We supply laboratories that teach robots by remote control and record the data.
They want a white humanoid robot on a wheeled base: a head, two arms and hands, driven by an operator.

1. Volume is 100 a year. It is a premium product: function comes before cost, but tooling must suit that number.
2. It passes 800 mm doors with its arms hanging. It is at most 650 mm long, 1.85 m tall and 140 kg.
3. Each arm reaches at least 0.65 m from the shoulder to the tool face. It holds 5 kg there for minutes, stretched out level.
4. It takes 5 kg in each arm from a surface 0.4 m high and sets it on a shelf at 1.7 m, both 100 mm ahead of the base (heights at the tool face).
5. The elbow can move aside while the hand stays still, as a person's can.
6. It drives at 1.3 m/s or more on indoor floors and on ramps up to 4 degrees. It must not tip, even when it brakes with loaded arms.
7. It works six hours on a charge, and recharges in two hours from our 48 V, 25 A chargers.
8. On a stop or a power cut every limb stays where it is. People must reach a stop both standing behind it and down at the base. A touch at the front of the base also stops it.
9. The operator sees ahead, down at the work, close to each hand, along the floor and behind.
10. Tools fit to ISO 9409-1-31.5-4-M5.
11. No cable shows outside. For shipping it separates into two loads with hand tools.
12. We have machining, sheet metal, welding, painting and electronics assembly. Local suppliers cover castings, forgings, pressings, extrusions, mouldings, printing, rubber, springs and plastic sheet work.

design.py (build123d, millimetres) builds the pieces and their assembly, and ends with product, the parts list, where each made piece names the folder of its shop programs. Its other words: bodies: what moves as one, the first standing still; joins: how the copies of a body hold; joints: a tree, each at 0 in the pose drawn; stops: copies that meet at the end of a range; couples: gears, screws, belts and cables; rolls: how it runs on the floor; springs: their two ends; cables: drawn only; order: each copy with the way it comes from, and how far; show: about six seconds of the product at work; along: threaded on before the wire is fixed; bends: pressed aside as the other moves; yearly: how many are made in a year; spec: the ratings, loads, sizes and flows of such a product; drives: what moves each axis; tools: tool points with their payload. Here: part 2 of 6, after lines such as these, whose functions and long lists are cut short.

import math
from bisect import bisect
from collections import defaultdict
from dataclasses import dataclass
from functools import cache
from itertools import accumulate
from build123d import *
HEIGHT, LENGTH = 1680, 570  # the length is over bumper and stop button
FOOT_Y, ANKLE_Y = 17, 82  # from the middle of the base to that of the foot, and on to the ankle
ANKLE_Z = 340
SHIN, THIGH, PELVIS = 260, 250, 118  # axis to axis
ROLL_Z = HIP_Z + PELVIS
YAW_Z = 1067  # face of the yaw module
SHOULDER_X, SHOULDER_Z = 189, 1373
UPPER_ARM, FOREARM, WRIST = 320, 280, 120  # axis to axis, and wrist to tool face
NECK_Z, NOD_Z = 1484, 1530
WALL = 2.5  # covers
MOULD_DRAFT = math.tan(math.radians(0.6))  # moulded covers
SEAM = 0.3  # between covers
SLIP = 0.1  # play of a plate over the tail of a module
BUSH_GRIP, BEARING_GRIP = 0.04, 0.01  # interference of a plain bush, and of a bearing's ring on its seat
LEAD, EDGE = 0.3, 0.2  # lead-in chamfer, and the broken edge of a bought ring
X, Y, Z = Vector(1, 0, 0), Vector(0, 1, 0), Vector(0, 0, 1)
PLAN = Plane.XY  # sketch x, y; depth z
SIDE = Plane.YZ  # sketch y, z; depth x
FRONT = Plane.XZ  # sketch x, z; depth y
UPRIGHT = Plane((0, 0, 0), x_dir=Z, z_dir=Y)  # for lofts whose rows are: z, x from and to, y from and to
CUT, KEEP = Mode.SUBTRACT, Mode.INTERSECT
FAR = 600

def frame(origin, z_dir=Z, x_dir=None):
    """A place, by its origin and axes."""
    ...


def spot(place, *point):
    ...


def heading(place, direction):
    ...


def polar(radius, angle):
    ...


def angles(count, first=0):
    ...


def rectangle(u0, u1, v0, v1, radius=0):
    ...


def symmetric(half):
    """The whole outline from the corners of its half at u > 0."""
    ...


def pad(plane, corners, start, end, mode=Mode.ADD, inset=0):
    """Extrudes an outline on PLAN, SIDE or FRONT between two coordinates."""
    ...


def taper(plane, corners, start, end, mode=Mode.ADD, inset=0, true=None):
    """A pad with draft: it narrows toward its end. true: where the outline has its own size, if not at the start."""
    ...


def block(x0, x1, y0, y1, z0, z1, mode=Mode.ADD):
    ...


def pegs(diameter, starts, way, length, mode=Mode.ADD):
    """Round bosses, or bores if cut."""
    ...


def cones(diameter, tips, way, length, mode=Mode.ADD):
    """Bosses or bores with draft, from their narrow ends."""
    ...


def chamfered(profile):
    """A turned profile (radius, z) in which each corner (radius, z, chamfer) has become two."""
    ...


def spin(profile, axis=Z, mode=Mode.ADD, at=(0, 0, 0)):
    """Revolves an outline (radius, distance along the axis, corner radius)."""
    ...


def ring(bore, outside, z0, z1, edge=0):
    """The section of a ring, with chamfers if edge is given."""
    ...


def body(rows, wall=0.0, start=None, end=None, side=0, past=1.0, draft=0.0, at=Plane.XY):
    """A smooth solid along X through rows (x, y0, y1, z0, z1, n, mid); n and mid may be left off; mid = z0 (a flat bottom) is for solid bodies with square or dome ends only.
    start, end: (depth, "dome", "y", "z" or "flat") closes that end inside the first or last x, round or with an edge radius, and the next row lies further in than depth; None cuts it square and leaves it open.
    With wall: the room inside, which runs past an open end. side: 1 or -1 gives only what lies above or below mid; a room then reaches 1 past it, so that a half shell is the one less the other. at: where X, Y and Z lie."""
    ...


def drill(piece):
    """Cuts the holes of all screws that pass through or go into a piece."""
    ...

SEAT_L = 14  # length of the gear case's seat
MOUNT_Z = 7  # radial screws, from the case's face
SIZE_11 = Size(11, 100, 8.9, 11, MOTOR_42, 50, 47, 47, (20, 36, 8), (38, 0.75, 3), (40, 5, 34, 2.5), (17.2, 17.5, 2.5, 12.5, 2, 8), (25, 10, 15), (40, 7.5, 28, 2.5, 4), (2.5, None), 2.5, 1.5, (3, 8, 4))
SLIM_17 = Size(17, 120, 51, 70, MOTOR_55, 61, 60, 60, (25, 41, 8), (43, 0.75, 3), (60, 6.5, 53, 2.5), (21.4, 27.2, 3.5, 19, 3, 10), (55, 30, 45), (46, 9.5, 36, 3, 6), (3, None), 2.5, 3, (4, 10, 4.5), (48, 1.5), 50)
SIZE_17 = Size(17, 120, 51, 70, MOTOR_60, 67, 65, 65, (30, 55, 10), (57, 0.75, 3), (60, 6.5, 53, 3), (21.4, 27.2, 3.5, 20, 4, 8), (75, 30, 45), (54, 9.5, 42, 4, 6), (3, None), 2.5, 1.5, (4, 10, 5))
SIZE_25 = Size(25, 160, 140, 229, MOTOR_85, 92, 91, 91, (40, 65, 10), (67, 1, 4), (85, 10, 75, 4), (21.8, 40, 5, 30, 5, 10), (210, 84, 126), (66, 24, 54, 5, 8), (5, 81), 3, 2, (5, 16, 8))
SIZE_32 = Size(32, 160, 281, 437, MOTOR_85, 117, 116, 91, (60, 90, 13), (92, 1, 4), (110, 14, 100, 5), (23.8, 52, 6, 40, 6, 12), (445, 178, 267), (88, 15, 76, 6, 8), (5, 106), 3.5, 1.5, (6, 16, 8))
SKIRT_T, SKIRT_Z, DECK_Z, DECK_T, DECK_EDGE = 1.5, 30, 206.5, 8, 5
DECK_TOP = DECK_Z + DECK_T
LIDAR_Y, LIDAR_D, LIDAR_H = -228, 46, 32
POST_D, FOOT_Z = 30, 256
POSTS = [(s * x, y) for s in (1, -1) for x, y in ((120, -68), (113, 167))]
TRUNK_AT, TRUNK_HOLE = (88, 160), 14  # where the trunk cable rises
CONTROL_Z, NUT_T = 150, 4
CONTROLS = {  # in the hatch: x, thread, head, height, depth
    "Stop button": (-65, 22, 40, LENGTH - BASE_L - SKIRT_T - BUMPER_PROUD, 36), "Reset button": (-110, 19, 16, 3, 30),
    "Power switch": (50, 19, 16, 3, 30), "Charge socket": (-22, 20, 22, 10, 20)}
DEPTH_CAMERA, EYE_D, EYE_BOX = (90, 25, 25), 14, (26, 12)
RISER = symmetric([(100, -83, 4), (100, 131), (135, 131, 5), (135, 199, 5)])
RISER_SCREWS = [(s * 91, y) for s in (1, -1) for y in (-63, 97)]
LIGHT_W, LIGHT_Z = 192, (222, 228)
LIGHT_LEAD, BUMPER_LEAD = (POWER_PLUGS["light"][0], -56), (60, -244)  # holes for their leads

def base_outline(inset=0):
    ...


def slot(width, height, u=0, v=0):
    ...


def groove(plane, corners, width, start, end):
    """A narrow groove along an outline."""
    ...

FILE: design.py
def make_deck():
    with BuildPart() as deck:
        pad(PLAN, base_outline(), 0, DECK_T)
        fillet(deck.edges().group_by(Axis.Z)[-1], DECK_EDGE)
        pegs(POST_D + 1, [(x, y, 0) for x, y in POSTS], Z, DECK_T, CUT)
        pegs(TRUNK_HOLE, [(*TRUNK_AT, 0), (0, LIDAR_Y, 0)], Z, DECK_T, CUT)
        pegs(8, [(*LIGHT_LEAD, 0)], Z, DECK_T, CUT)
        drill("Deck")
    return deck.part


def make_lidar():
    r = LIDAR_D / 2
    with BuildPart() as lidar:
        spin([(0, 0), (r, 0), (r, 19), (r - 1.5, 19), (r - 1.5, 21), (r - 0.5, 21), (r - 0.5, LIDAR_H, 3), (0, LIDAR_H)])
        drill("Lidar")
    return lidar.part


def make_panel_control(piece):
    """Button, switch or socket; z runs outward from its panel."""
    _, thread, head, height, depth = CONTROLS[piece]
    r = thread / 2
    with BuildPart() as control:
        spin([(0, -depth), (r - 1.5, -depth), (r - 1.5, -10), (r, -10), (r, 0), (r + 3, 0), (r + 3, height / 2), (head / 2, height / 2), (head / 2, height, height / 4), (0, height)])
    return control.part


def make_panel_nut(piece):
    thread = CONTROLS[piece][1]
    with BuildPart() as nut:
        with BuildSketch():
            RegularPolygon(thread / 2 + 2.5, 6, major_radius=False)
            Circle(thread / 2, mode=CUT)
        extrude(amount=NUT_T)
    return nut.part


def make_riser():
    with BuildPart() as riser:
        pad(PLAN, RISER, 0, FOOT_Z - DECK_TOP - SEAM)
        pad(PLAN, RISER, 0, FOOT_Z, CUT, inset=WALL)
        pegs(16, [(x, y, 0) for x, y in RISER_SCREWS], Z, 3)
        pegs(4, [(0, RISER[0][1], sum(LIGHT_Z) / 2 - DECK_TOP)], Y, WALL, CUT)  # lead of the light strip
        drill("Riser")
    return riser.part


def make_light_strip():
    with BuildPart() as strip:
        block(-LIGHT_W / 2, LIGHT_W / 2, -2, 0, 0, LIGHT_Z[1] - LIGHT_Z[0])
    return strip.part


# ================================================================ foot, leg and waist
# Covers are drawn about the axis of their joint. Plates are drawn flat, y up; the face that carries a module's pilot is z = 0.
LEG_R, LEG_W, LEG_EDGE, LEG_TRUE = 64, 122, 4, 40  # the shin has its width this far from its seam
FRAME_R = 60.5  # plates inside shin, thigh and pelvis
DRIVE_X, PILOT, CASE_PILOT = 48, 2, {SIZE_25: 2, SIZE_32: 4}  # inner face of the leg's drive plates, and depths of the pilots for hubs and gear cases
MODULE_X = DRIVE_X + CASE_PILOT[SIZE_32]
DRIVE_T, FAR_X, FAR_T = 10, -42, 8  # plates that hold a module at its face and at its tail
CHEEK_X, CHEEK_T = 66, 12  # the plates outside a joint
SUPPORT = (50, 65, 7)  # thin section bearing opposite each drive
STUB_FLANGE, STUB_CIRCLE, STUB_ANGLES, STUB_CUP = (114, 5), 106, (60, 120, 240, 300), 98
STUB_EXITS, STUB_WINDOW = (90, 180), (22, 8, 20)  # windows in the cup, through which the trunk is plugged: angles; width, from and to above the flange's face
FOOT_T = 10
FOOT_TOP = FOOT_Z + FOOT_T
FOOT_HALF, FOOT_WAIST, FOOT_L, PAD_L, HEEL, PAD_TOP, PAD_INNER = 188, 167, 208, 85, 12, 284, 125
COWL_FLOOR = FOOT_TOP + 3
COWL_FLARE = symmetric([(177, 240), (177, 269), (109, 296, 55), (101, 410)])  # x, z
COWL_SLOPE = [(-230, 240), (FOOT_L, 240), (FOOT_L - 5, 402, 6), (75, 402, 40), (-115, PAD_TOP, 150), (-230, PAD_TOP)]  # y, z
COWL_THROAT = symmetric([(PAD_INNER + 6, -FOOT_L - 20), (LEG_W / 2 + 2, 0, 200), (LEG_W / 2 + 2, ANKLE_Y + LEG_R + 4)])  # x, y: where the shin folds down
COWL_SCREWS = (142, (-153, 165))
BRACKET_R, BRACKET_FOOT, BRACKET_SCREWS = 51, (-62, 100), (-52, -34, 50, 84)
SHIN_WEB_Y, SHIN_WEB_Z, SHIN_WEB_T, SHIN_WEB_SCREWS = 48, (70, 190), 8, (82, 130, 178)
SHIN_COVER_SCREWS = {s: [(x, z) for x in xs for z in (100, 160)] for s, xs in ((-1, (-14, 28)), (1, (-3, 17)))}  # front and rear
SHIN_SIDE_SCREW, PELVIS_SIDE_SCREW = (-44, 46), (-48, 41)  # y, z from ankle and hip; on the left
CHEEK_INNER, CHEEK_OUTER, CHEEK_EDGE = 63, (99, 114), 18  # thigh covers: hem, and outer face at knee end and hip end
CHEEK_SCREWS = ((THIGH, 30), (THIGH, 150), (0, 270))  # round the rim: height of the centre, and angle from the back
CHEEK_HOLES = [(s * 50, z) for s in (1, -1) for z in (58, 190)]
BRACE_Y, BRACE_Z, BRACE_SCREWS = (-58, -40), (85, 153), (96, 119, 142)
WEB_FRONT, WEB_SHELF, WEB_TOP = -61, 158, 182
THIGH_WEB = [(WEB_FRONT, 67, 2), (-40, 67, 2), (21, 174, 2), (21, WEB_TOP, 2), (-28, WEB_TOP, 2), (-37, WEB_SHELF, 2), (WEB_FRONT, WEB_SHELF)]  # y, z; its back is cut away for the folded shin
HIP_LIP = (8, WEB_TOP - WEB_SHELF, 1.5)  # foot, height, wall
THIGH_WEB_SCREW = (-5, 168)
ROLL_Y = -43  # face of the roll module
ROLL_PLATE_FOOT, ROLL_PLATE_TOP = 53, 151  # above the hip
ROLL_REAR_T, SINK_LAND = 14, 3  # the rear plate's thickness, and how far a plate runs on past the one that is screwed to its face
ROLL_DRIVE_SCREWS, ROLL_FAR_SCREWS = (61, 74, 144), (61, 75)
PELVIS_FLARE = symmetric([(140, 20, 28), (77, 157, 40), (0, 186, 60)])  # x, z above the hip
PELVIS_HEM, PELVIS_EDGE = 71, 24
FLARE_SCREW, FLARE_LUG = (-9, 139), (8, 5, 10)  # y, z; the lug of the rear cover under it: width, thickness, root
PELVIS_COVER_SCREWS = {-1: [(-12, -59), (12, -59), (-51, 0)], 1: [(-26, -59), (26, -59)]}  # x, z from the roll axis; behind the yoke's discs
YOKE_R, YOKE_TOP = 50, YAW_Z + SIZE_25.hub_z + PILOT - ROLL_Z
YOKE_PLATE = [(-YOKE_R, -YOKE_R, YOKE_R), (YOKE_R, -YOKE_R, YOKE_R), (YOKE_R, YOKE_TOP + SINK_LAND), (-YOKE_R, YOKE_TOP + SINK_LAND)]
YOKE_SCREWS, YOKE_COVER_SCREWS = (-38, -20, 20, 38), [polar(43, a) for a in angles(3, 30)]
DISC_R, DISC_Y, DISC_CAP = 77, 86, 116
YOKE_RING, YOKE_RING_Z = (83, 40), (67, 85)  # half width and corner; from and to above the roll axis
CABLE_GROOVE = 9
YOKE_RELIEF, YOKE_RELIEF_Y = 1.5, 48  # under the top plate, where it rolls over the pelvis: depth and half width


def capsule(radius, length):
    """A link's outline with round ends, from one axis up to the next."""
    return rectangle(-radius, radius, -radius, length + radius, radius)


def make_foot_plate():
    with BuildPart() as plate:
        pad(PLAN, rectangle(5 - FOOT_WAIST, FOOT_WAIST - 5, 6 - FOOT_L, FOOT_L - 6, 16), 0, FOOT_T)
        pegs(TRUNK_HOLE, [(TRUNK_AT[0], TRUNK_AT[1] - FOOT_Y, 0)], Z, FOOT_T, CUT)
        drill("Foot plate")
    return plate.part


def cowl_body(inset):
    """About the middle of the foot, at floor level. It runs on below the cowl's hem."""
    below, above = FOOT_Z - 8, COWL_FLARE[3][1]
    pads = [[(s * inner, end), (s * FOOT_HALF, end, 28), (s * FOOT_HALF, start, 4), (s * inner, start)]
            for s in (1, -1) for start, end, inner in ((PAD_L - FOOT_L, -FOOT_L, PAD_INNER - 8), (FOOT_L - PAD_L, FOOT_L + HEEL, PAD_INNER))]
    with BuildPart() as cowl:
        pad(FRONT, COWL_FLARE, -FAR, FAR, inset=inset)
        pad(SIDE, COWL_SLOPE, -FAR, FAR, KEEP, inset=inset)
        taper(PLAN, rectangle(-FOOT_WAIST, FOOT_WAIST, -FOOT_L, FOOT_L + HEEL, 30), below, above, KEEP, inset, FOOT_Z)
        for corners in pads:
            taper(PLAN, corners, below, PAD_TOP - inset, inset=inset, true=FOOT_Z)
        taper(PLAN, COWL_THROAT, above, COWL_FLOOR - inset, CUT, -inset, ANKLE_Z + 20)
    return cowl.part


def foot_cowl(s):
    """The toe (s = -1) or the heel."""
    with BuildPart() as cowl:
        add(cowl_body(0))
        with BuildPart(mode=CUT):
            add(cowl_body(WALL))
            cones(9, [(t * COWL_SCREWS[0], y, FOOT_TOP) for t in (1, -1) for y in COWL_SCREWS[1]], Z, PAD_TOP - FOOT_TOP, CUT)
        block(-FAR, FAR, -FAR, FAR, 0, FOOT_Z, CUT)
        add(cowl_seam(s), mode=CUT)
    return cowl.part


def cowl_seam(s):
    """What lies beyond the seam, with the opening for the ankle's axle."""
    with BuildPart() as beyond:
        block(-FAR, FAR, ANKLE_Y + s * SEAM / 2, -s * FAR, 0, FAR)  # toe and heel close round the ankle
        pegs(STUB_CUP + 3, [(-CHEEK_X - 1, ANKLE_Y, ANKLE_Z)], X, 2 * CHEEK_X + 2)
    return beyond.part


def make_toe_cowl():
    with BuildPart() as cowl:
        add(foot_cowl(-1))
        drill("Toe cowl")
    return cowl.part


def make_heel_cowl():
    with BuildPart() as cowl:
        add(foot_cowl(1))
        drill("Heel cowl")
    return cowl.part


def pilot_bore(diameter, depth, centres):
    """A seat in the face z = 0, with its lead-in."""
    for centre in centres:
        spin([(0, 0), (diameter / 2 + LEAD, 0), (diameter / 2, LEAD), (diameter / 2, depth), (0, depth)], Z, CUT, (*centre, 0))


def hub_seat(m, *centres):
    """Pilot for an output hub, with a way for the cable."""
    pilot_bore(m.hub[0], PILOT, centres)
    pegs(m.motor.tube[0] + 4, [(*c, 0) for c in centres], Z, CHEEK_T, CUT)


def case_seat(m, *centres):
    """Pilot for a gear case, with room for the hub."""
    pilot_bore(m.case, CASE_PILOT[m], centres)
    pegs(m.hub[0] + 2, [(*c, 0) for c in centres], Z, DRIVE_T, CUT)


def support_seat(*centres):
    pilot_bore(SUPPORT[1] - BEARING_GRIP, SUPPORT[2] + 0.5, centres)
    pegs(SUPPORT[1] - 5, [(*c, 0) for c in centres], Z, CHEEK_T, CUT)


def bracket_outline(s):
    """x runs toward the back on the left bracket (s = 1), and toward the front on the right one."""
    foot = FOOT_TOP - ANKLE_Z
    toe, heel = BRACKET_FOOT
    return [(s * x, y, r) for x, y, r in ((toe, foot, 0), (heel, foot, 0), (heel, foot + 16, 6), (32, BRACKET_R, BRACKET_R), (-39, BRACKET_R, BRACKET_R), (toe, -32, 20))]


def make_drive_bracket():
    with BuildPart() as bracket:
        pad(PLAN, bracket_outline(1), 0, CHEEK_T)
        hub_seat(SIZE_32, (0, 0))
        drill("Drive bracket")
    return bracket.part


def make_support_bracket():
    with BuildPart() as bracket:
        pad(PLAN, bracket_outline(-1), 0, CHEEK_T)
        support_seat((0, 0))
        drill("Support bracket")
    return bracket.part


def make_shin_drive_plate():
    with BuildPart() as plate:
        pad(PLAN, capsule(FRAME_R, SHIN), 0, DRIVE_T)
        case_seat(SIZE_32, (0, 0), (0, SHIN))
        pad(PLAN, rectangle(-32, 32, 76, SHIN - 76, 14), 0, DRIVE_T, CUT)
        drill("Shin drive plate")
    return plate.part


def make_shin_far_plate():
    with BuildPart() as plate:
        pad(PLAN, capsule(FRAME_R, SHIN), 0, FAR_T)
        pegs(SIZE_32.tail + SLIP, [(0, 0, 0), (0, SHIN, 0)], Z, FAR_T, CUT)
        pad(PLAN, rectangle(-32, 32, 70, SHIN - 70, 14), 0, FAR_T, CUT)
        drill("Shin far plate")
    return plate.part


def make_shin_web():
    """As it stands in the shin: x across, y up."""
    with BuildPart() as web:
        pad(PLAN, rectangle(FAR_X + FAR_T, DRIVE_X, *SHIN_WEB_Z), 0, SHIN_WEB_T)
        drill("Shin web")
    return web.part


def stub_axle_profile():
    """z runs outward from the face that bears on the far plate."""
    flange, thick = STUB_FLANGE
    floor, journal, cup = CHEEK_X + FAR_X - 1, (SUPPORT[0] + BEARING_GRIP) / 2, (SIZE_32.tail + SLIP) / 2
    return chamfered([(cup, 0, LEAD), (flange / 2, 0, LEAD), (flange / 2, thick, LEAD), (STUB_CUP / 2, thick), (STUB_CUP / 2, floor, 1), (journal + 2, floor),
                      (journal + 2, floor + 1.5), (journal, floor + 1.5), (journal, floor + 1.5 + SUPPORT[2], 0.5), (19, floor + 1.5 + SUPPORT[2], LEAD), (19, floor - 3), (cup, floor - 3)])


def make_stub_axle():
    width, low, high = STUB_WINDOW
    with BuildPart() as stub:
        spin(stub_axle_profile())
        for a in STUB_EXITS:
            with BuildSketch(Plane((0, 0, (low + high) / 2), x_dir=(*polar(1, a + 90), 0), z_dir=(*polar(1, a), 0)).offset(STUB_CUP / 2 - 6)):
                RectangleRounded(width, high - low, 3)
            extrude(amount=7, mode=CUT)
        drill("Stub axle")
    return stub.part


def leg_shell(corners, inset, s=0):
    """s: the way in which it narrows, if it is moulded."""
    half = [(LEG_W / 2 + MOULD_DRAFT * s * (s * LEG_TRUE - y), y) for y in (-2 * LEG_R, 2 * LEG_R)]
    with BuildPart() as shell:
        pad(SIDE, corners, -LEG_W, LEG_W, inset=inset)
        pad(PLAN, symmetric(half), -FAR, FAR, KEEP, inset)
        fillet(shell.faces().sort_by(Axis.X)[0].edges() + shell.faces().sort_by(Axis.X)[-1].edges(), LEG_EDGE - inset)
    return shell.part


def shin_body(s, inset):
    return leg_shell(capsule(LEG_R, SHIN), inset, s)


def shin_cover(s):
    """The front (s = -1) or rear half, with posts that stand on a web."""
    with BuildPart() as cover:
        add(shin_body(s, 0))
        with BuildPart(mode=CUT):
            add(shin_body(s, WALL))
            if s < 0:  # a rib bears on the drive plate at the side screw
                y, z = SHIN_SIDE_SCREW
                cones(16, [(DRIVE_X + DRIVE_T + 8 + MOULD_DRAFT * (FRAME_R + y + 6), y + 6, z)], -Y, LEG_R, CUT)
        pegs(SIZE_32.hub[0] + 4, [(0, 0, 0), (0, 0, SHIN)], X, LEG_W, CUT)
        pegs(STUB_CUP + 8, [(0, 0, 0), (0, 0, SHIN)], -X, LEG_W, CUT)
        block(-FAR, FAR, s * SEAM / 2, -s * FAR, -FAR, FAR, CUT)  # parted through both axes
        cones(7.5, [(x, s * (SHIN_WEB_Y + SHIN_WEB_T), z) for x, z in SHIN_COVER_SCREWS[s]], Y * s, LEG_R - SHIN_WEB_Y - SHIN_WEB_T - 1)
    return cover.part


def make_shin_front_cover():
    with BuildPart() as cover:
        add(shin_cover(-1))
        drill("Shin front cover")
    return cover.part


def make_shin_rear_cover():
    with BuildPart() as cover:
        add(shin_cover(1))
        drill("Shin rear cover")
    return cover.part


def make_thigh_drive_plate():
    with BuildPart() as plate:
        pad(PLAN, capsule(FRAME_R, THIGH), 0, CHEEK_T)
        hub_seat(SIZE_32, (0, 0), (0, THIGH))
        pad(PLAN, rectangle(-36, 42, 66, 154, 12), 4, CHEEK_T, CUT)
        pegs(6, [(*p, 0) for p in CHEEK_HOLES], Z, CHEEK_T, CUT)
        drill("Thigh drive plate")
    return plate.part


def make_thigh_support_plate():
    with BuildPart() as plate:
        pad(PLAN, capsule(FRAME_R, THIGH), 0, CHEEK_T)
        support_seat((0, 0), (0, THIGH))
        pad(PLAN, rectangle(-42, 36, 66, 154, 12), 4, CHEEK_T, CUT)
        pegs(6, [(*p, 0) for p in CHEEK_HOLES], Z, CHEEK_T, CUT)
        drill("Thigh support plate")
    return plate.part


def make_thigh_brace():
    with BuildPart() as brace:
        pad(PLAN, rectangle(-CHEEK_X, CHEEK_X, *BRACE_Z), 0, BRACE_Y[1] - BRACE_Y[0])
        pad(PLAN, rectangle(-40, 40, BRACE_Z[0] + 16, BRACE_Z[1] - 16, 12), 0, BRACE_Y[1] - BRACE_Y[0], CUT)
        drill("Thigh brace")
    return brace.part


def make_thigh_web_cover():
    with BuildPart() as cover:
        pad(SIDE, THIGH_WEB, -CHEEK_X, CHEEK_X)
        pad(SIDE, THIGH_WEB, -CHEEK_X, CHEEK_X, CUT, inset=WALL)
        for s in (1, -1):
            pegs(10, [(s * CHEEK_X, *THIGH_WEB_SCREW)], X * -s, 14)
            block(s * CHEEK_X, s * (CHEEK_X - 14), THIGH_WEB_SCREW[0] - 2, THIGH_WEB_SCREW[0] + 2, THIGH_WEB_SCREW[1], WEB_TOP - 1)
        drill("Thigh web cover")
    return cover.part


def make_hip_lip():
    """The top of the web is soft: it yields to a finger, and to the waist disc in the last 12 degrees of the hip."""
    foot, height, wall = HIP_LIP
    with BuildPart() as lip:
        pad(SIDE, [(0, 0), (foot, 0), (foot, wall), (wall, wall), (wall, height), (0, height)], SEAM - CHEEK_X, CHEEK_X - SEAM)
    return lip.part


def cheek_body(inset):
    low, high = CHEEK_OUTER
    with BuildPart() as shell:
        taper(SIDE, capsule(LEG_R, THIGH), CHEEK_INNER - 2 - inset, 2 * CHEEK_X, inset=inset, true=CHEEK_X + CHEEK_T / 2)
        pad(FRONT, [(0, -LEG_R - 1), (low - inset, -LEG_R - 1), (high - inset, THIGH + LEG_R + 1), (0, THIGH + LEG_R + 1)], -FAR, FAR, KEEP)
        fillet(shell.faces().sort_by(Axis.X)[-1].edges(), CHEEK_EDGE - inset)
    return shell.part


def make_thigh_cover():
    with BuildPart() as cover:
        add(cheek_body(0))
        with BuildPart(mode=CUT):
            add(cheek_body(WALL))
            ribs = [Vector(CHEEK_INNER - 1, 0, z) + Vector(0, *polar(FRAME_R + 8 + MOULD_DRAFT * (CHEEK_X + CHEEK_T - CHEEK_INNER + 1), a)) for z, a in CHEEK_SCREWS]
            cones(16, ribs, X, CHEEK_X, CUT)  # they bear on the plate at the screws
        block(0, CHEEK_INNER, -FAR, FAR, -FAR, FAR, CUT)
        drill("Thigh cover")
    return cover.part


def make_pelvis_drive_plate():
    with BuildPart() as plate:
        front, back = ROLL_Y + PILOT - DRIVE_T - SINK_LAND, -FAR_X
        pad(PLAN, [(-FRAME_R, -FRAME_R, FRAME_R), (FRAME_R, -FRAME_R, FRAME_R), (FRAME_R, 32, 30), (back, 52, 10), (back, ROLL_PLATE_TOP, 3), (front, ROLL_PLATE_TOP, 3), (front, 46, 10), (-FRAME_R, 32, 30)], 0, DRIVE_T)
        case_seat(SIZE_32, (0, 0))
        pad(PLAN, rectangle(-26, 18, 82, 134, 10), 0, DRIVE_T, CUT)
        drill("Pelvis drive plate")
    return plate.part


def make_pelvis_far_plate():
    with BuildPart() as plate:
        front, back = ROLL_Y + PILOT, -FAR_X - ROLL_REAR_T
        pad(PLAN, [(-FRAME_R, -FRAME_R, FRAME_R), (FRAME_R, -FRAME_R, FRAME_R), (FRAME_R, 24, 20), (back + 7, 47, 8), (back, 52, 5), (back, 82), (front, 82), (front, 45, 8), (-FRAME_R, 24, 20)], 0, FAR_T)
        pegs(SIZE_32.tail + SLIP, [(0, 0, 0)], Z, FAR_T, CUT)
        drill("Pelvis far plate")
    return plate.part


def roll_plate_outline():
    """About the roll axis; x runs toward the drive plate."""
    side, foot, top = DRIVE_X, ROLL_PLATE_FOOT - PELVIS, ROLL_PLATE_TOP - PELVIS
    return [(-46, foot, 3), (side, foot), (side, top), (31, 53.5, 30), (-32, 53.5, 30), (-56, 20, 30), (-56, -20, 30)]


def make_roll_front_plate():
    with BuildPart() as plate:
        pad(PLAN, roll_plate_outline(), 0, DRIVE_T)
        case_seat(SIZE_25, (0, 0))
        drill("Roll front plate")
    return plate.part


def make_roll_rear_plate():
    with BuildPart() as plate:
        pad(PLAN, roll_plate_outline(), 0, ROLL_REAR_T)
        pegs(SIZE_25.tail + SLIP, [(0, 0, 0)], Z, ROLL_REAR_T, CUT)
        drill("Roll rear plate")
    return plate.part


def pelvis_shell(inset):
    with BuildPart() as shell:
        pad(FRONT, PELVIS_FLARE, inset - LEG_R, LEG_R - inset, inset=inset)
        fillet(shell.edges().group_by(Axis.Y)[0] + shell.edges().group_by(Axis.Y)[-1], PELVIS_EDGE - inset)
        block(-FAR, FAR, -FAR, FAR, 0, PELVIS_HEM + inset, CUT)
        add(leg_shell([(-LEG_R, -LEG_R, LEG_R), (LEG_R, -LEG_R, LEG_R), (LEG_R, 100, 6), (-LEG_R, 100, 6)], inset))
    return shell.part


def flare_screw_seat(t):
    """On the left (t = 1) or right slope of the pelvis, about the hip axis; z runs outward."""
    (x0, z0, _), (x1, z1, _), (y, z) = *PELVIS_FLARE[:2], FLARE_SCREW
    return frame((t * (x0 + (x1 - x0) * (z - z0) / (z1 - z0)), y, z), Vector(t * (z1 - z0), 0, x0 - x1).normalized(), Y)


def pelvis_cover(s):
    plate = ROLL_Y + PILOT - DRIVE_T if s < 0 else -FAR_X
    with BuildPart() as cover:
        add(pelvis_shell(0))
        add(pelvis_shell(WALL), mode=CUT)
        pegs(SIZE_32.hub[0] + 4, [(0, 0, 0)], X, LEG_W, CUT)
        pegs(STUB_CUP + 8, [(0, 0, 0)], -X, LEG_W, CUT)
        pegs(SIZE_25.hub[0] + 4 if s < 0 else STUB_CUP + 3, [(0, 0, PELVIS)], Y * s, FAR, CUT)
        block(-FAR, FAR, s * SEAM / 2, -s * FAR, -FAR, FAR, CUT)  # parted through the hip axis
        pegs(10, [(x, plate, PELVIS + z) for x, z in PELVIS_COVER_SCREWS[s]], Y * s, LEG_R - abs(plate) - 1)
    return cover.part

def make_pelvis_front_cover():
    with BuildPart() as cover:
        add(pelvis_cover(-1))
        pegs(8, [(DRIVE_X + DRIVE_T, *PELVIS_SIDE_SCREW)], X, 1)  # bears on the drive plate
        drill("Pelvis front cover")
    return cover.part


def make_pelvis_rear_cover():
    (width, thick, root), seam = FLARE_LUG, SEAM / 2 - FLARE_SCREW[0]
    with BuildPart() as cover:
        add(pelvis_cover(1))
        for t in (1, -1):
            with BuildPart(mode=Mode.PRIVATE) as lug:
                pad(FRONT, [(-5, -WALL - thick), (seam + root, -WALL - thick), (seam + root, -1), (seam, -1), (seam, -WALL), (-5, -WALL)], -width / 2, width / 2)
            add(flare_screw_seat(t) * lug.part)
        drill("Pelvis rear cover")
    return cover.part


def make_yoke_drive_plate():
    with BuildPart() as plate:
        pad(PLAN, YOKE_PLATE, 0, CHEEK_T)
        hub_seat(SIZE_25, (0, 0))
        pad(PLAN, slot(CABLE_GROOVE, 76, v=35), 5, CHEEK_T, CUT)  # the trunk cable's way up to the yaw hub
        pad(PLAN, slot(CABLE_GROOVE, 22, v=62), 0, CHEEK_T, CUT)
        drill("Yoke drive plate")
    return plate.part


def make_yoke_support_plate():
    with BuildPart() as plate:
        pad(PLAN, YOKE_PLATE, 0, CHEEK_T)
        support_seat((0, 0))
        drill("Yoke support plate")
    return plate.part


def make_yoke_top_plate():
    """Upside down: y runs toward the front."""
    with BuildPart() as plate:
        pad(PLAN, rectangle(-YOKE_R, YOKE_R, -CHEEK_X, CHEEK_X), 0, CHEEK_T)
        hub_seat(SIZE_25, (0, 0))
        block(-FAR, FAR, -YOKE_RELIEF_Y, YOKE_RELIEF_Y, CHEEK_T - YOKE_RELIEF, CHEEK_T, CUT)
        pad(PLAN, slot(CABLE_GROOVE, 90, v=40), 3.5, CHEEK_T, CUT)
        drill("Yoke top plate")
    return plate.part


def make_yoke_cover():
    """The front half, about the roll axis; the rear half is the same."""
    half, corner = YOKE_RING
    low, high = YOKE_RING_Z
    ring_outline = rectangle(-half, half, -DISC_Y + 2, DISC_Y - 2, corner)
    back, plate = 0.5 - CHEEK_X, -CHEEK_X - CHEEK_T
    with BuildPart() as cover:
        pad(PLAN, ring_outline, 0, high)
        block(-FAR, FAR, back, FAR, 0, low, CUT)
        spin([(0, -DISC_Y), (DISC_R, -DISC_Y, 6), (DISC_R, back), (0, back)], Y)
        pad(PLAN, ring_outline, 20, high - WALL, CUT, inset=WALL)
        spin([(0, 4 - DISC_Y), (DISC_R - WALL, 4 - DISC_Y, 3), (DISC_R - WALL, back + 1), (0, back + 1)], Y, CUT)
        pegs(10, [(x, plate, z) for x, z in YOKE_COVER_SCREWS], -Y, DISC_Y + plate - 2)
        pegs(DISC_CAP + 1, [(0, -DISC_Y, 0)], Y, 1.5, CUT)
        pegs(SIZE_25.hub[0] + 2, [(0, 0, low)], Z, high, CUT)
        block(-FAR, FAR, -SEAM / 2, FAR, -FAR, FAR, CUT)  # the halves close round the yaw hub
        drill("Yoke cover")
    return cover.part


def make_yoke_disc():
    with BuildPart() as disc:
        pegs(DISC_CAP, [(0, 0, 0)], Z, 2)
    return disc.part


# ================================================================ torso and head
# Shells are drawn about the yaw axis, at their heights above the floor. Rows: z, x from and to, y from and to, fullness, widest line.
def centred(rows):
    return [(z, -half, half, front, back, n, 0) for z, half, front, back, n in rows]


CHEST_ROWS = centred([(1132, 105, -130, 104, (2.6, 2.3)), (1188, 116, -142, 106, (2.6, 2.2)), (1234, 132, -155, 107, (2.6, 2.1)), (1280, 144, -167, 108, (2.6, 2)),
                      (1333, 147, -167, 108, (2.6, 2)), (1375, 147, -148, 106, (2.6, 2)), (1405, 146, -124, 102, (2.5, 2)), (1432, 144, -104, 96, (2.3, 2))])
CHEST_FACET = [(-126, 1100), (-131, 1180), (-153, 1305, 260), (-140, 1429), (0, 1431.5), (200, 1428), (200, 1100)]  # y, z: the flat down the middle, and the top
CHEST_HEM = [(-FAR, 1000), (FAR, 1000), (FAR, 1131), (40, 1141), (-35, 1141, 200), (-122, 1163), (-FAR, 1163)]  # y, z
CHEST_SEAM = [(-24, 1500), (-24, 1426, 20), (-56, 1400, 40), (-52, 1310, 70), (-4, 1268, 40), (42, 1256, 20), (42, 1000), (FAR, 1000), (FAR, 1500)]  # y, z
NECKLINE = symmetric([(125, 1500), (125, 1446), (80, 1405, 70)])  # x, z
FLANK_SEAM = [(44, 1100), (72, 1284, 70), (200, 1384), (200, 1100)]  # x, z
LAP, GLUE_GAP, WELL_D, WELL_FLOOR = 6, 0.1, 8.2, 3  # under the chest's edges; posts that take a screw at their foot
COLLAR_ROWS = centred([(1402, 146, -127, 103, (2.5, 2.1)), (1418, 136, -120, 100, (2.4, 2.1)), (1433, 118, -109, 94, 2.2), (1444, 105, -86, 84, 2.2), (1453, 92, -58, 66, 2.2)])
NECK_CONE = [(0, 1432), (96, 1432), (80, 1449), (33, 1470, 24), (31, NECK_Z), (0, NECK_Z)]  # radius, z
COLLAR_SCREWS = [(s * 24, 47) for s in (1, -1)]  # behind the neck
WAIST_ROWS = centred([(1055, 94, -91, 91, 2.5), (1095, 98, -100, 94, 2.5), (1135, 101, -117, 99, 2.4), (1168, 104, -128, 101, 2.4)])
CHEST_PLATE, CHEST_PLATE_Z, CHEST_PLATE_T = (126, 88), 1303, 2
CHEST_CAMERA_Z, CHEST_EYE_Z, CAMERA_SLOT = 1323, 1279, (83, 18)
CHEST_CAMERA_Y, CHEST_EYE_Y = -144.5, -141.5
CHEST_PLATE_SCREWS = [(s * 57, z, y) for s in (1, -1) for z, y in ((1342, -149), (1302, -150.3))]
CHEST_POSTS = [(s * 38, z) for s in (1, -1) for z in (1270, 1296)]  # under the camera plate
CHEST_SPRUE = (0, -149, 1301)  # drilled out, under the camera plate
CHEST_PLUGS, CHEST_PLUG = (44, 1176), 15
SIDE_PORT = (0, 1176, 42)  # y, z, diameter
ARMHOLE_D, COWL_LAP_Z = 79, (1290, 1410)
PACK = [(90, 1249), (178, 1249, 4), (154, 1398, 14), (90, 1398)]  # y, z
PACK_HALF, PACK_SEAT = 105, 109  # its half width, and y of the flat on the back shell that carries it
REAR_EYE_Z, REAR_EYE_Y, FAN_Z = 1378, 139, 1316
PACK_SCREWS = [(s * 78, z) for s in (1, -1) for z in (1300, 1360)]
PACK_STOP = (-78, 1330)  # x, z of the second stop button, at hand height
BACK_POSTS = [(s * 65, z) for s in (1, -1) for z in (1272, 1381)]
WAIST_POSTS = [(s * 55, 1100) for s in (1, -1)]  # rear cover to frame
WAIST_SEAM_X, WAIST_SEAM = 50, (0.8, 0.5)  # two lines down the front: width and depth
WAIST_SCREWS = [(s * 80, z) for s in (1, -1) for z in (1078, 1124)]  # cover to cover
SPINE_Y, SPINE_T, SPINE_TOP = 47, 8, 1412  # torso frame
SPINE_FOOT = YAW_Z + PILOT
SHOULDER_BLOCK_X, SHOULDER_BLOCK_T, SHOULDER_FACE = 100, 12, 137
SHOULDER_BLOCK_SCREWS = (-39, -14, 14)
SLEEVE_CIRCLE, NECK_CIRCLE, NECK_PLATE_T = 84, 66, 6
SHOULDER_SLEEVE = (SIZE_17, 74, SHOULDER_FACE - SHOULDER_BLOCK_X - SHOULDER_BLOCK_T, 94)  # module, outside, length, flange
NECK_SLEEVE = (SIZE_11, 56, NECK_Z - SPINE_TOP - NECK_PLATE_T, 75)
COMPUTER, COMPUTER_Z = (110, 110, 62), 1326
CONVERTER, CONVERTER_Z = (116, 60, 26), 1205  # on the front spine plate; the brake chopper, in a like case, on the rear one
JUNCTION, JUNCTION_SCREWS = (60, 20, 14), 24  # inside the rear spine plate, at the same height
HANDLE_D, HANDLE_X, HANDLE_Y, HANDLE_RISE, HANDLE_REACH, HANDLE_BEND = 10, 48, 42, 24, 40, 15
NOD_FACE = 33  # face of the neck pitch module
HEAD_SIDE = [(-68, -22, 6), (-44, -28, 8), (-30, -14), (0, 0), (12, 22), (10, 74, 25), (40, 90, 6), (50, 134, 2), (-68, 134, 24)]  # y, z from the nodding axis
HEAD_FRONT = symmetric([(30, -36), (52, -8, 50), (61, 66, 400), (66, 135)])  # x, z
HEAD_PLAN = symmetric([(68, -100), (68, 51, 50)])  # x, y
HEAD_EAR, EAR_X, HEAD_FACE = 27, 51, -68
VISOR = symmetric([(42, -27, 28), (56, 25, 150), (63, 132, 6)])  # x, z
VISOR_Y, HEAD_CAMERA_Z, VISOR_SCREW_Z = -76, 86, -13
VISOR_BOSSES, VISOR_BOSS_L = [(s * 20, 32) for s in (1, -1)], 4.5  # for two screws from behind
TRIM = [(-72, -22, 4), (-62, -26, 6), (-52, 0, 40), (-44, 82, 70), (46, 122, 3), (48, 136, 2), (-70, 136, 24)]  # y, z
TRIM_T = 4
CROWN_D, CROWN_Y = 112, -8
HEAD_PLATE_T, HEAD_PLATE_SCREWS = 6, (6, 26)
HEAD_PLATE_X, HEAD_SIDE_SCREW = NOD_FACE - SIZE_11.hub_z - PILOT, (54.9, -25, 21)
USB_HUB, USB_HUB_Z = (40, 24, 10), 54  # inside the face


@cache
def chest_body(wall):
    with BuildPart() as chest:
        add(body(CHEST_ROWS, wall, end=(10, "flat"), at=UPRIGHT))
        pad(SIDE, CHEST_FACET, -FAR, FAR, KEEP, inset=wall)
    return chest.part


def neckline(inset):
    with BuildPart() as opening:
        for end in (-200, 200):
            taper(FRONT, NECKLINE, 0, end, inset=inset)
    return opening.part


def trim_torso():
    """Cuts a shell at its hem and at its neckline."""
    pad(SIDE, CHEST_HEM, -FAR, FAR, CUT)
    add(neckline(0), mode=CUT)


def flank_region(s, inset, start=60, end=-200):
    with BuildPart() as region:
        taper(FRONT, [(s * p[0], *p[1:]) for p in FLANK_SEAM], start, end, inset=inset, true=CHEST_CAMERA_Y)
    return region.part


def facet_layer(corners, start, end):
    """What lies within an outline (x, z), between two depths under the chest's flat."""
    with BuildPart() as layer:
        pad(SIDE, CHEST_FACET, -200, 200, inset=start)
        pad(SIDE, CHEST_FACET, -200, 200, CUT, inset=end)
        pad(FRONT, corners, -FAR, 0, KEEP)
    return layer.part


def chest_plate_outline(grow=0):
    w, h = CHEST_PLATE[0] / 2 + grow, CHEST_PLATE[1] / 2 + grow
    return rectangle(-w, w, CHEST_PLATE_Z - h, CHEST_PLATE_Z + h, 6 + grow)


def camera_pockets(wall):
    """The pockets for the chest's cameras and the wells for its screws, grown by a wall."""
    w, h, d = DEPTH_CAMERA
    eye = EYE_BOX[0] / 2 + SEAM
    with BuildPart() as pockets:
        for corners, floor in ((slot(w + 2 * SEAM, h + 2 * SEAM, v=CHEST_CAMERA_Z), CHEST_CAMERA_Y + d), (rectangle(-eye, eye, CHEST_EYE_Z - eye, CHEST_EYE_Z + eye, 0.5), CHEST_EYE_Y + EYE_BOX[1])):
            taper(FRONT, corners, -170, floor + 3 * bool(wall), inset=-wall, true=floor)
        cones(WELL_D + 2 * wall, [(x, -SPINE_Y - SPINE_T - WELL_FLOOR * (not wall), z) for x, z in CHEST_POSTS], -Y, 110)
    return pockets.part


def chest_outside():
    """The chest's front with all that is sunk into it."""
    with BuildPart() as chest:
        add(chest_body(0))
        add(facet_layer(chest_plate_outline(SEAM), -10, CHEST_PLATE_T - 0.5), mode=CUT)
        add(camera_pockets(0), mode=CUT)
        x, z, half = *CHEST_PLUGS, CHEST_PLUG / 2
        for s in (1, -1):
            add(facet_layer(rectangle(s * x - half, s * x + half, z - half, z + half, 2), -10, 0.7), mode=CUT)
        pegs(10, [(0, -150, CHEST_CAMERA_Z), (0, -150, CHEST_EYE_Z)], Y, 50, CUT)
    return chest.part


def make_chest_shell():
    with BuildPart() as chest:
        add(chest_outside())
        with BuildPart(mode=CUT):
            add(chest_body(WALL))
            add(facet_layer(chest_plate_outline(WALL), 0, CHEST_PLATE_T - 0.5 + WALL), mode=CUT)
            add(camera_pockets(2.2), mode=CUT)
            cones(5.5, [(x, y + 9, z) for x, z, y in CHEST_PLATE_SCREWS], -Y, 12, CUT)
        pad(SIDE, CHEST_SEAM, -FAR, FAR, CUT, inset=-SEAM)
        add([flank_region(s, 0) for s in (1, -1)], mode=CUT)
        trim_torso()
        drill("Chest shell")
    return chest.part


def lap(root, tongue):
    """The strip that a panel reaches under the chest's edge with. root, tongue: the bands that it covers on the panel, and across the seam."""
    with BuildPart() as strip:
        for band, depth in ((root, 1), (tongue, WALL + GLUE_GAP)):
            with BuildPart():
                add(chest_body(depth))
                add(band, mode=KEEP)
        add(chest_body(2 * WALL), mode=CUT)
    return strip.part


@cache
def flank():
    with BuildPart() as panel:
        add(chest_body(0))
        add(chest_body(WALL), mode=CUT)
        add(flank_region(1, 2 * SEAM), mode=KEEP)
        add(lap(flank_region(1, SEAM, -75) - flank_region(1, LAP + 1), flank_region(1, -LAP, -76) - flank_region(1, LAP)))
        pad(FRONT, chest_plate_outline(WALL + SEAM), -FAR, 0, CUT)
        pad(SIDE, CHEST_SEAM, -FAR, FAR, CUT, inset=-SEAM)
        pad(SIDE, CHEST_HEM, -FAR, FAR, CUT)
        with BuildPart(mode=CUT):
            pegs(SIDE_PORT[2], [(90, *SIDE_PORT[:2])], X, 60)
            add(chest_body(0.7), mode=CUT)
    return panel.part


@cache
def shoulder_cowl():
    """The front half of the socket round the arm; it is parted from the back shell."""
    with BuildPart() as cowl:
        add(chest_body(0))
        add(chest_body(WALL), mode=CUT)
        pad(SIDE, CHEST_SEAM, 0, FAR, KEEP)
        add(lap(seam_band(GLUE_GAP, LAP + 1, 1), seam_band(-LAP, LAP, 0)))
        block(-FAR, FAR, -SEAM, FAR, 0, 2000, CUT)
        pegs(ARMHOLE_D, [(0, 0, SHOULDER_Z)], X, FAR, CUT)
        trim_torso()
    return cowl.part


def seam_band(first, last, more):
    """A band along the chest's seam, in front of the arm."""
    with BuildPart() as band:
        pad(SIDE, CHEST_SEAM, 0, FAR, inset=first)
        pad(SIDE, CHEST_SEAM, 0, FAR, CUT, inset=last)
        block(-FAR, FAR, -FAR, 0, COWL_LAP_Z[0] - more, COWL_LAP_Z[1] + more, KEEP)
    return band.part


def make_left_flank():
    with BuildPart() as panel:
        add(flank())
    return panel.part


def make_right_flank():
    with BuildPart() as panel:
        add(flank())
        mirror(about=Plane.YZ, mode=Mode.REPLACE)
    return panel.part


def make_left_shoulder_cowl():
    with BuildPart() as cowl:
        add(shoulder_cowl())
    return cowl.part


def make_right_shoulder_cowl():
    with BuildPart() as cowl:
        add(shoulder_cowl())
        mirror(about=Plane.YZ, mode=Mode.REPLACE)
    return cowl.part


def make_chest_plate():
    with BuildPart() as plate:
        add(facet_layer(chest_plate_outline(), -0.5, CHEST_PLATE_T - 0.5))
        pad(FRONT, slot(*CAMERA_SLOT, v=CHEST_CAMERA_Z), -FAR, 0, CUT)
        pegs(EYE_D + 1, [(0, -200, CHEST_EYE_Z)], Y, 100, CUT)
        drill("Chest plate")
    return plate.part


def back_body(wall):
    """The back with the seat for its housing. The wells for its screws are sunk into it, grown by the wall."""
    with BuildPart() as back:
        add(chest_body(wall))
        taper(FRONT, rectangle(3 - PACK_HALF, PACK_HALF - 3, PACK[0][1] + 3, PACK[-1][1] - 3, 8), 55, PACK_SEAT - wall, inset=wall, true=PACK_SEAT)
        cones(WELL_D + 1.8 * wall, [(x, SPINE_Y + SPINE_T + WELL_FLOOR * (not wall), z) for x, z in BACK_POSTS], Y, 60, CUT)
    return back.part


def make_back_shell():
    with BuildPart() as back:
        add(back_body(0))
        with BuildPart(mode=CUT):
            add(back_body(WALL))
            cones(6.5, [(x, PACK_SEAT - 12, z) for x, z in PACK_SCREWS], Y, 12, CUT)
        pad(SIDE, CHEST_SEAM, -FAR, FAR, KEEP)
        block(-FAR, FAR, -FAR, SEAM, 0, 2000, CUT)
        pegs(ARMHOLE_D, [(-FAR, 0, SHOULDER_Z)], X, 2 * FAR, CUT)
        pad(FRONT, rectangle(-56, 56, COMPUTER_Z - 64, COMPUTER_Z + 57, 3), 80, FAR, CUT)
        trim_torso()
        drill("Back shell")
    return back.part


def pack_stop_seat():
    """On the slanted back of the housing; z runs outward."""
    (y0, z0, _), (y1, z1, _), (x, z) = *PACK[1:3], PACK_STOP
    return frame((x, y0 + (y1 - y0) * (z - z0) / (z1 - z0), z), Vector(0, z1 - z0, y0 - y1).normalized())


def make_back_housing():
    corners = [(PACK_SEAT, *p[1:]) if p[0] < PACK_SEAT else p for p in PACK]
    with BuildPart() as housing:
        pad(SIDE, corners, -PACK_HALF, PACK_HALF)
        with BuildPart(mode=CUT):
            pad(SIDE, PACK, WALL - PACK_HALF, PACK_HALF - WALL, inset=WALL)
            pegs(11, [(x, PACK_SEAT, z) for x, z in PACK_SCREWS], Y, 90, CUT)
            pad(FRONT, rectangle(-16, 16, REAR_EYE_Z - 16, REAR_EYE_Z + 16, 3), REAR_EYE_Y + EYE_BOX[1], FAR, CUT)
        pegs(EYE_D + 1, [(0, REAR_EYE_Y, REAR_EYE_Z)], Y, 60, CUT)
        pegs(CONTROLS["Stop button"][1] + 0.3, [spot(pack_stop_seat(), 0, 0, 1)], heading(pack_stop_seat(), -Z), WALL + 2, CUT)
        for k in range(6):  # vents
            pad(FRONT, slot(100, 5, v=1290 + 11 * k), 140, FAR, CUT)
            pad(PLAN, slot(100, 4, v=120 + 9 * k), 1240, 1260, CUT)
        drill("Back housing")
    return housing.part


def make_fan():
    with BuildPart() as fan:  # 60 x 15, axis y
        pad(FRONT, rectangle(-30, 30, -30, 30, 4), 0, 15)
        spin(ring(26, 57, 2, 15), Y, CUT)
        drill("Fan")
    return fan.part


def make_computer():
    w, h, d = COMPUTER
    with BuildPart() as computer:
        pad(FRONT, rectangle(-w / 2, w / 2, -h / 2, h / 2, 6), 0, d)
        for x in (-45, -36, -18, -9, 0, 9, 18, 36, 45):  # cooling fins
            block(x - 2, x + 2, d - 14, d, -h, h, CUT)
        drill("Computer")
    return computer.part


def make_power_unit(piece):
    w, h, d = CONVERTER
    with BuildPart() as unit:
        pad(FRONT, rectangle(-w / 2 + 10, w / 2 - 10, -h / 2, h / 2, 2), -d, 0)
        pad(FRONT, rectangle(-w / 2, w / 2, -h / 2, h / 2, 2), -3, 0)
        drill(piece)
    return unit.part


def make_small_unit(piece, sizes):
    """A bought box that stands out along -y."""
    w, h, d = sizes
    with BuildPart() as unit:
        pad(FRONT, rectangle(-w / 2, w / 2, -h / 2, h / 2, 1), -d, 0)
        drill(piece)
    return unit.part


def waist_cover(s):
    with BuildPart() as cover:
        add(body(WAIST_ROWS, at=UPRIGHT))
        with BuildPart(mode=CUT):
            add(body(WAIST_ROWS, WALL, at=UPRIGHT))
            pegs(11, [(x, -150, z) for x, z in WAIST_SCREWS], Y, 300, CUT)
            if s > 0:
                pegs(13, [(x, SPINE_Y + SPINE_T, z) for x, z in WAIST_POSTS], Y, 80, CUT)
        pad(SIDE, CHEST_HEM, -FAR, FAR, KEEP, inset=SEAM)
        block(-FAR, FAR, 0, -s * FAR, 0, 2000, CUT)  # the halves close round the spine
    return cover.part


def make_waist_front_cover():
    with BuildPart() as cover:
        add(waist_cover(-1))
        with BuildPart(mode=CUT):
            for s in (1, -1):
                block(s * WAIST_SEAM_X - WAIST_SEAM[0] / 2, s * WAIST_SEAM_X + WAIST_SEAM[0] / 2, -200, 0, WAIST_ROWS[0][0] - 0.5, WAIST_ROWS[-1][0])
            add(body(WAIST_ROWS, WAIST_SEAM[1], at=UPRIGHT), mode=CUT)
        drill("Waist front cover")
    return cover.part


def make_waist_rear_cover():
    with BuildPart() as cover:
        add(waist_cover(1))
        drill("Waist rear cover")
    return cover.part


def make_collar():
    deck = SPINE_TOP + NECK_PLATE_T
    with BuildPart() as collar:
        add(body(COLLAR_ROWS, at=UPRIGHT))
        spin(NECK_CONE)
        with BuildPart(mode=CUT):
            add(Pos(0, 0, -2) * body([(z, a + 3, b - 3, f + 3, k - 3, n, mid) for z, a, b, f, k, n, mid in COLLAR_ROWS[:-1]] + [(1451.5, -88, 88, -55, 62, 2.2, 0)], at=UPRIGHT))
            spin([(0, 1425), (74, 1425), (74, 1448), (30.5, 1467.5, 26), (28.5, NECK_Z + 1), (0, NECK_Z + 1)])
            pegs(11, [(x, y, deck) for x, y in COLLAR_SCREWS], Z, 60, CUT)
        add(neckline(SEAM), mode=KEEP)
        pegs(HANDLE_D + 1, [(s * HANDLE_X, HANDLE_Y, deck) for s in (1, -1)], Z, 60, CUT)
        for s in (1, -1):
            pad(PLAN, slot(HANDLE_D + 1, 34, s * HANDLE_X, HANDLE_Y + 12.5), deck, 1470, CUT)
        drill("Collar")
    return collar.part


def handle_path():
    """Corners of the rod's centre line, from the neck plate."""
    foot = [(HANDLE_X, 0, 0), (HANDLE_X, 0, HANDLE_RISE), (HANDLE_X, HANDLE_REACH, HANDLE_RISE + HANDLE_REACH)]
    return foot + [(-x, y, z) for x, y, z in reversed(foot)]


def make_handle():
    with BuildPart() as handle:
        with BuildLine():
            FilletPolyline(*handle_path(), radius=HANDLE_BEND)
        with BuildSketch(Plane(handle_path()[0])):
            Circle(HANDLE_D / 2)
        sweep()
        drill("Handle")
    return handle.part


def make_torso_base_plate():
    """Upside down: y runs toward the front."""
    with BuildPart() as plate:
        pad(PLAN, rectangle(-70, 70, -SPINE_Y - SPINE_T - 2, SPINE_Y + SPINE_T + 2, 8), 0, DRIVE_T)
        case_seat(SIZE_25, (0, 0))
        drill("Torso base plate")
    return plate.part


def make_spine_plate():
    """x across, y up from the floor; front and rear plate are the same."""
    wide = SHOULDER_BLOCK_X + SHOULDER_BLOCK_T
    with BuildPart() as plate:
        pad(PLAN, symmetric([(66, SPINE_FOOT), (66, 1170, 60), (wide, 1320, 20), (wide, SPINE_TOP)]), 0, SPINE_T)
        pad(PLAN, rectangle(-42, 42, 1092, 1166, 12), 0, SPINE_T, CUT)
        pad(PLAN, rectangle(-30, 30, 1238, 1384, 12), 0, SPINE_T, CUT)
        for s in (1, -1):
            pad(PLAN, [(s * 56, 1306, 7), (s * 90, 1306, 7), (s * 90, 1372, 7), (s * 56, 1372, 7)], 0, SPINE_T, CUT)
        drill("Spine plate")
    return plate.part


def make_shoulder_block():
    with BuildPart() as shoulder:
        pad(PLAN, rectangle(-SPINE_Y, SPINE_Y, -47, SPINE_TOP - SHOULDER_Z), 0, SHOULDER_BLOCK_T)
        pegs(SIZE_17.rim + 1, [(0, 0, 0)], Z, SHOULDER_BLOCK_T, CUT)
        drill("Shoulder block")
    return shoulder.part


def sleeve_profile(m, outside, length, flange):
    """A sleeve that takes a module: z as in the module, the flange at the far end."""
    return chamfered([(m.case / 2, 0, LEAD), (outside / 2, 0, LEAD), (outside / 2, length - 5), (flange / 2, length - 5, LEAD), (flange / 2, length, LEAD),
                      (m.rim / 2 + 0.3, length), (m.rim / 2 + 0.3, SEAT_L + 1), (m.case / 2, SEAT_L + 1)])


def make_shoulder_sleeve():
    with BuildPart() as sleeve:
        spin(sleeve_profile(*SHOULDER_SLEEVE))
        drill("Shoulder sleeve")
    return sleeve.part


def make_neck_sleeve():
    with BuildPart() as sleeve:
        spin(sleeve_profile(*NECK_SLEEVE))
        drill("Neck sleeve")
    return sleeve.part


def make_neck_plate():
    with BuildPart() as plate:
        pad(PLAN, rectangle(-70, 70, -SPINE_Y - SPINE_T, SPINE_Y + SPINE_T, 6), 0, NECK_PLATE_T)
        pegs(SIZE_11.rim + 6, [(0, 0, 0)], Z, NECK_PLATE_T, CUT)
        drill("Neck plate")
    return plate.part


def make_head_plate():
    """About the nodding axis: x toward the back, y up."""
    with BuildPart() as plate:
        front = HEAD_FACE + WALL
        pad(PLAN, [(front, -2, 2), (-12, -23, 23), (23, -23, 23), (23, 33, 23), (front, 33, 2)], 0, HEAD_PLATE_T)
        pilot_bore(SIZE_11.hub[0], PILOT, [(0, 0)])
        pegs(12, [(0, 0, 0)], Z, HEAD_PLATE_T, CUT)
        drill("Head plate")
    return plate.part


def head_body(inset):
    with BuildPart() as head:
        pad(SIDE, HEAD_SIDE, -FAR, FAR, inset=inset)
        pad(FRONT, HEAD_FRONT, -FAR, FAR, KEEP, inset=inset)
        pad(PLAN, HEAD_PLAN, -FAR, FAR, KEEP, inset=inset)
        pegs(2 * (HEAD_EAR - inset), [(inset - EAR_X, 0, 0)], X, 2 * (EAR_X - inset))
    return head.part


def make_head_shell():
    """About the nodding axis."""
    w, h, d = DEPTH_CAMERA
    with BuildPart() as shell:
        add(head_body(0))
        add(head_body(WALL), mode=CUT)
        pad(SIDE, rectangle(-58, FAR, -FAR, 36), -46, 46, CUT)  # open to the neck
        pad(FRONT, slot(w + 6, h + 6, v=HEAD_CAMERA_Z), HEAD_FACE, VISOR_Y + 3 + d + 3)
        pad(FRONT, slot(w + 2 * SEAM, h + 2 * SEAM, v=HEAD_CAMERA_Z), -FAR, VISOR_Y + 3 + d, CUT)
        pegs(10, [(0, HEAD_FACE, HEAD_CAMERA_Z)], Y, 40, CUT)
        pegs(9, [(0, HEAD_FACE, VISOR_SCREW_Z)], Y, 9)
        pegs(6, [(x, HEAD_FACE, z) for x, z in VISOR_BOSSES], Y, VISOR_BOSS_L)
        x, y, z = HEAD_SIDE_SCREW
        pegs(8, [(HEAD_PLATE_X + HEAD_PLATE_T, y, z)], X, x - HEAD_PLATE_X - HEAD_PLATE_T - 0.5)
        pegs(12, [(0, CROWN_Y, 120)], Z, 20, CUT)
        drill("Head shell")
    return shell.part


def make_visor():
    w, h, _ = DEPTH_CAMERA
    with BuildPart() as visor:
        pad(SIDE, [(VISOR_Y, -27, 5), (HEAD_FACE, -27), (HEAD_FACE, 134, 24), (-44, 134), (-44, 136), (VISOR_Y, 136, 30)], -FAR, FAR)
        pad(FRONT, VISOR, -FAR, FAR, KEEP)
        pad(FRONT, slot(*CAMERA_SLOT, v=HEAD_CAMERA_Z), -FAR, 0, CUT)
        pad(FRONT, slot(w + 2 * SEAM, h + 2 * SEAM, v=HEAD_CAMERA_Z), VISOR_Y + 2.8, 0, CUT)
        pad(FRONT, symmetric([(36, 0, 14), (48, 30), (52, 68, 4)]), VISOR_Y + WALL, HEAD_FACE, CUT)
        pegs(6, [(x, HEAD_FACE, z) for x, z in VISOR_BOSSES], -Y, HEAD_FACE - VISOR_Y - 1)
        add(groove(FRONT, VISOR, 8, VISOR_Y - 1, VISOR_Y + 1.2), mode=CUT)
        drill("Visor")
    return visor.part


def head_trim():
    with BuildPart() as trim:
        pad(FRONT, HEAD_FRONT, -FAR, FAR, inset=-TRIM_T)
        pad(FRONT, HEAD_FRONT, -FAR, FAR, CUT)
        pad(SIDE, TRIM, 30, FAR, KEEP)
        block(0, FAR, -FAR, FAR, HEAD_FRONT[3][1] - 0.5, FAR, CUT)
    return trim.part


def make_left_head_trim():
    with BuildPart() as trim:
        add(head_trim())
    return trim.part


def make_right_head_trim():
    with BuildPart() as trim:
        add(head_trim())
        mirror(about=Plane.YZ, mode=Mode.REPLACE)
    return trim.part


def make_microphone():
    r, h = CROWN_D / 2, HEIGHT - NOD_Z - HEAD_SIDE[-1][1]
    with BuildPart() as disc:
        spin([(0, 0), (r, 0), (r - 3, h, 5), (0, h)])
        pegs(2, [(*polar(42, a), h - 1) for a in angles(6)], Z, 1, CUT)
        drill("Microphone")
    return disc.part


# ================================================================ arms
# A housing is drawn about the point where its two axes meet: x toward its twist joint, y along its pitch axis toward the black cap.
# Each is a sand casting parted at z = 0, with an outside, a cored room (which runs out as core prints) and machined seats.
SHOULDER_R, UPPER_R, WRIST_R = 37, 34, 28.5
ELBOW_R = UPPER_R
HAND_LINK_R = 29
MOUTH, WRIST_MOUTH = 15, 24  # faces of the pitch modules
JOINT_GAP = 0.5
SHOULDER_COLLAR_R, NECK_FOOT_R = 36.5, 30
SHOULDER_BACK, ELBOW_BACK, WRIST_BACK, NECK_BACK = -76.5, -71.5, -54, -45
SHOULDER_TWIST, UPPER_TWIST, FOREARM_TWIST = SHOULDER_X - SHOULDER_FACE, 217, 142  # faces of the twist modules
ELBOW_TWIST, BLOCK_TWIST, NECK_TWIST = UPPER_ARM - UPPER_TWIST, FOREARM - FOREARM_TWIST, NOD_Z - NECK_Z
BAND_T, BAND_W, WRIST_BAND_W = 1, 8, 7
FOREARM_BANDS = (122, FOREARM_TWIST - MOUNT_Z)
CAP_FACE = 38  # outer face of the heads that carry the caps
CAP_SEAT, CAP_RISE = 4, 6
CAP_CORD, CAP_GROOVE, CAP_GROOVE_DEPTH = 1, (-0.5, -1.8), 0.8  # the O-ring is squeezed by a fifth
WEB = {SIZE_11: 2.5, SLIM_17: 3.5, SIZE_17: 3.5}  # under the heads of the hub's screws
SOCKET_LEDGE, SOCKET_FLOOR = 8, 4.5  # the floor of a hub's socket, which takes its dowels
STOCK, PRINT_L = 1.5, 22  # left on seats for machining; length of core prints
DRAFT, DOME = 2, 6  # degrees: of cast faces, and at the rim of a closed end
BELT_CENTRES, BELT_W, PULLEY_TEETH, BELT_PITCH = 90, 12, 26, 5  # GT3 5M
PULLEY_D, PULLEY_W = PULLEY_TEETH * BELT_PITCH / math.pi - 1.14, BELT_W + 1.4
BELT_BACK, IDLER, IDLER_AT = 1.7, (15, 32, 13), (BELT_CENTRES / 2, 9.2)  # the idler runs on the belt's back, which takes a belt of 330
BELT_LANE = -5  # the harness passes the idler on this side
ECCENTRIC, IDLER_Z, ECCENTRIC_L = 1, 1.2, 16  # turned about its screw, it takes up or gives 1.3 mm of belt
SIDE_ARM, BELT_COVER_Y, BLOCK_HALF, BLOCK_BOSS_R = (30.5, 41), 60, 31, 26
BLOCK_FACE, BLOCK_BACK = 33.5, -44  # the wrist pitch module's face, and the block's closed end
BLOCK_SCREWS = (65, 11)  # x, y: one in each flank of the wrist block blanks a tapped hole for a cable tie or guard
BELT_COVER_SCREWS = [(x, s * 26) for x in (28, 72) for s in (1, -1)]
WRIST_CROSS_Y = 31.5
PULLEY_Y = BLOCK_FACE - SIZE_11.hub_z
PULLEY_NECK = PULLEY_Y - WRIST_CROSS_Y - SIZE_11.cross[2]
JOURNAL_CIRCLE = 14  # screws and dowels of the wrist pulley
JOURNAL_D, JOURNAL_NECK, JOURNAL_END = SIZE_11.cross[0] + BEARING_GRIP, 24, WRIST_CROSS_Y + SIZE_11.cross[2] - 0.3
FLANGE_X, FLANGE_SEAT, FLANGE_SCREWS, SENSOR_X, SENSOR_SCREWS = 57.5, 44, 52, 80, 75

UPPER_ARM_ROWS = [(3, 17, 37, -35, 35, 4), (20, 17, 37, -31.5, 31.5, 4), (41, 16.5, 36.5, -27.5, 27.5, 3.5), (55, 8, 35.5, -29, 29, 2.8), (70, -11, 34.5, -32, 32, 2.3),
                  (85, -28, 34, -33.5, 33.5, 2), (102, -34, 34, -34, 34, 2), (150, -34, 34, -34, 34, 2), (UPPER_TWIST - MOUNT_Z - BAND_W / 2, -34, 34, -34, 34, 2)]
UPPER_ARM_ROOM = [(18, 29.8, 35.5, -7, 7, 3), (30, 27.5, 33.8, -9, 9, 3), (42, 20.5, 32.5, -17, 17, 3), (56, 12.5, 31.5, -23, 23, 2.6), (72, -7, 30.8, -28, 28, 2.2),
                  (87, -24.5, 30.5, -29.8, 29.8, 2), (104, -30.5, 30.5, -30.5, 30.5, 2), (122, -30.5, 30.5, -30.5, 30.5, 2), (138, -30.5, 30.5, -30.5, 30.5, 2)]
ELBOW_ROWS = [(3, -69, -12, -31, 31, 4), (26, -68.5, -9, -29, 29, 3.6), (46, -57, -8, -26, 26, 2.7), (60, -47, 0, -27, 27, 2.3), (72, -39, 15, -29.5, 29.5, 2.1),
              (83, -35, 29, -32.5, 32.5, 2), (ELBOW_TWIST - 10.5, -34, 34, -34, 34, 2)]
ELBOW_ROOM = [(12, -65.5, -16, -22, 22, 3), (28, -64, -13, -23, 23, 3), (46, -52.5, -12, -22, 22, 2.6), (61, -42.3, -4.5, -23.4, 23.4, 2.3), (74, -34.5, 11, -26, 26, 2.1), (88, -30.5, 26.5, -29.5, 29.5, 2)]
FOREARM_ROWS = [(3, 17, 37, -32, 32, 4), (18, 17, 36.5, -28, 28, 4), (35, 16, 34, -22.5, 22.5, 3.3), (45, 5, 31.5, -23.5, 23.5, 2.6), (54, -11, 29.8, -25.5, 25.5, 2.2),
                (64, -24, 28.8, -27.8, 27.8, 2), (76, -28.5, 28.5, -28.5, 28.5, 2), (FOREARM_BANDS[0] - WRIST_BAND_W / 2, -28.5, 28.5, -28.5, 28.5, 2)]
FOREARM_ROOM = [(14, 29.8, 35.5, -6, 6, 3), (26, 26.5, 32.8, -8, 8, 3), (37, 19.5, 29.8, -14, 14, 2.8), (47, 8, 27.4, -19.5, 19.5, 2.4), (56, -7.5, 25.8, -22.2, 22.2, 2.1),
                (66, -21, 25, -24.3, 24.3, 2), (78, -24.8, 24.8, -24.8, 24.8, 2), (FOREARM_BANDS[0] - 6, -24.8, 24.8, -24.8, 24.8, 2)]
HAND_LINK_ROWS = [(3, 25.5, 37, -27, 27, 4), (18, 25.5, 37, -23, 23, 4), (30, 24.8, 36.8, -19, 19, 3.5), (38, 15, 33, -18, 18, 2.6), (47, 4, 27.5, -14, 14, 2.2)]
HAND_LINK_ROOM = [(18, 33, 40, -5, 5, 3), (23, 30.5, 37, -5, 5, 3), (30, 28.3, 33.6, -6, 6, 3), (35, 26, 31.4, -7, 7, 2.8), (40, 17, 27.5, -8, 8, 2.5), (45, 4, 21, -11, 11, 2.2)]
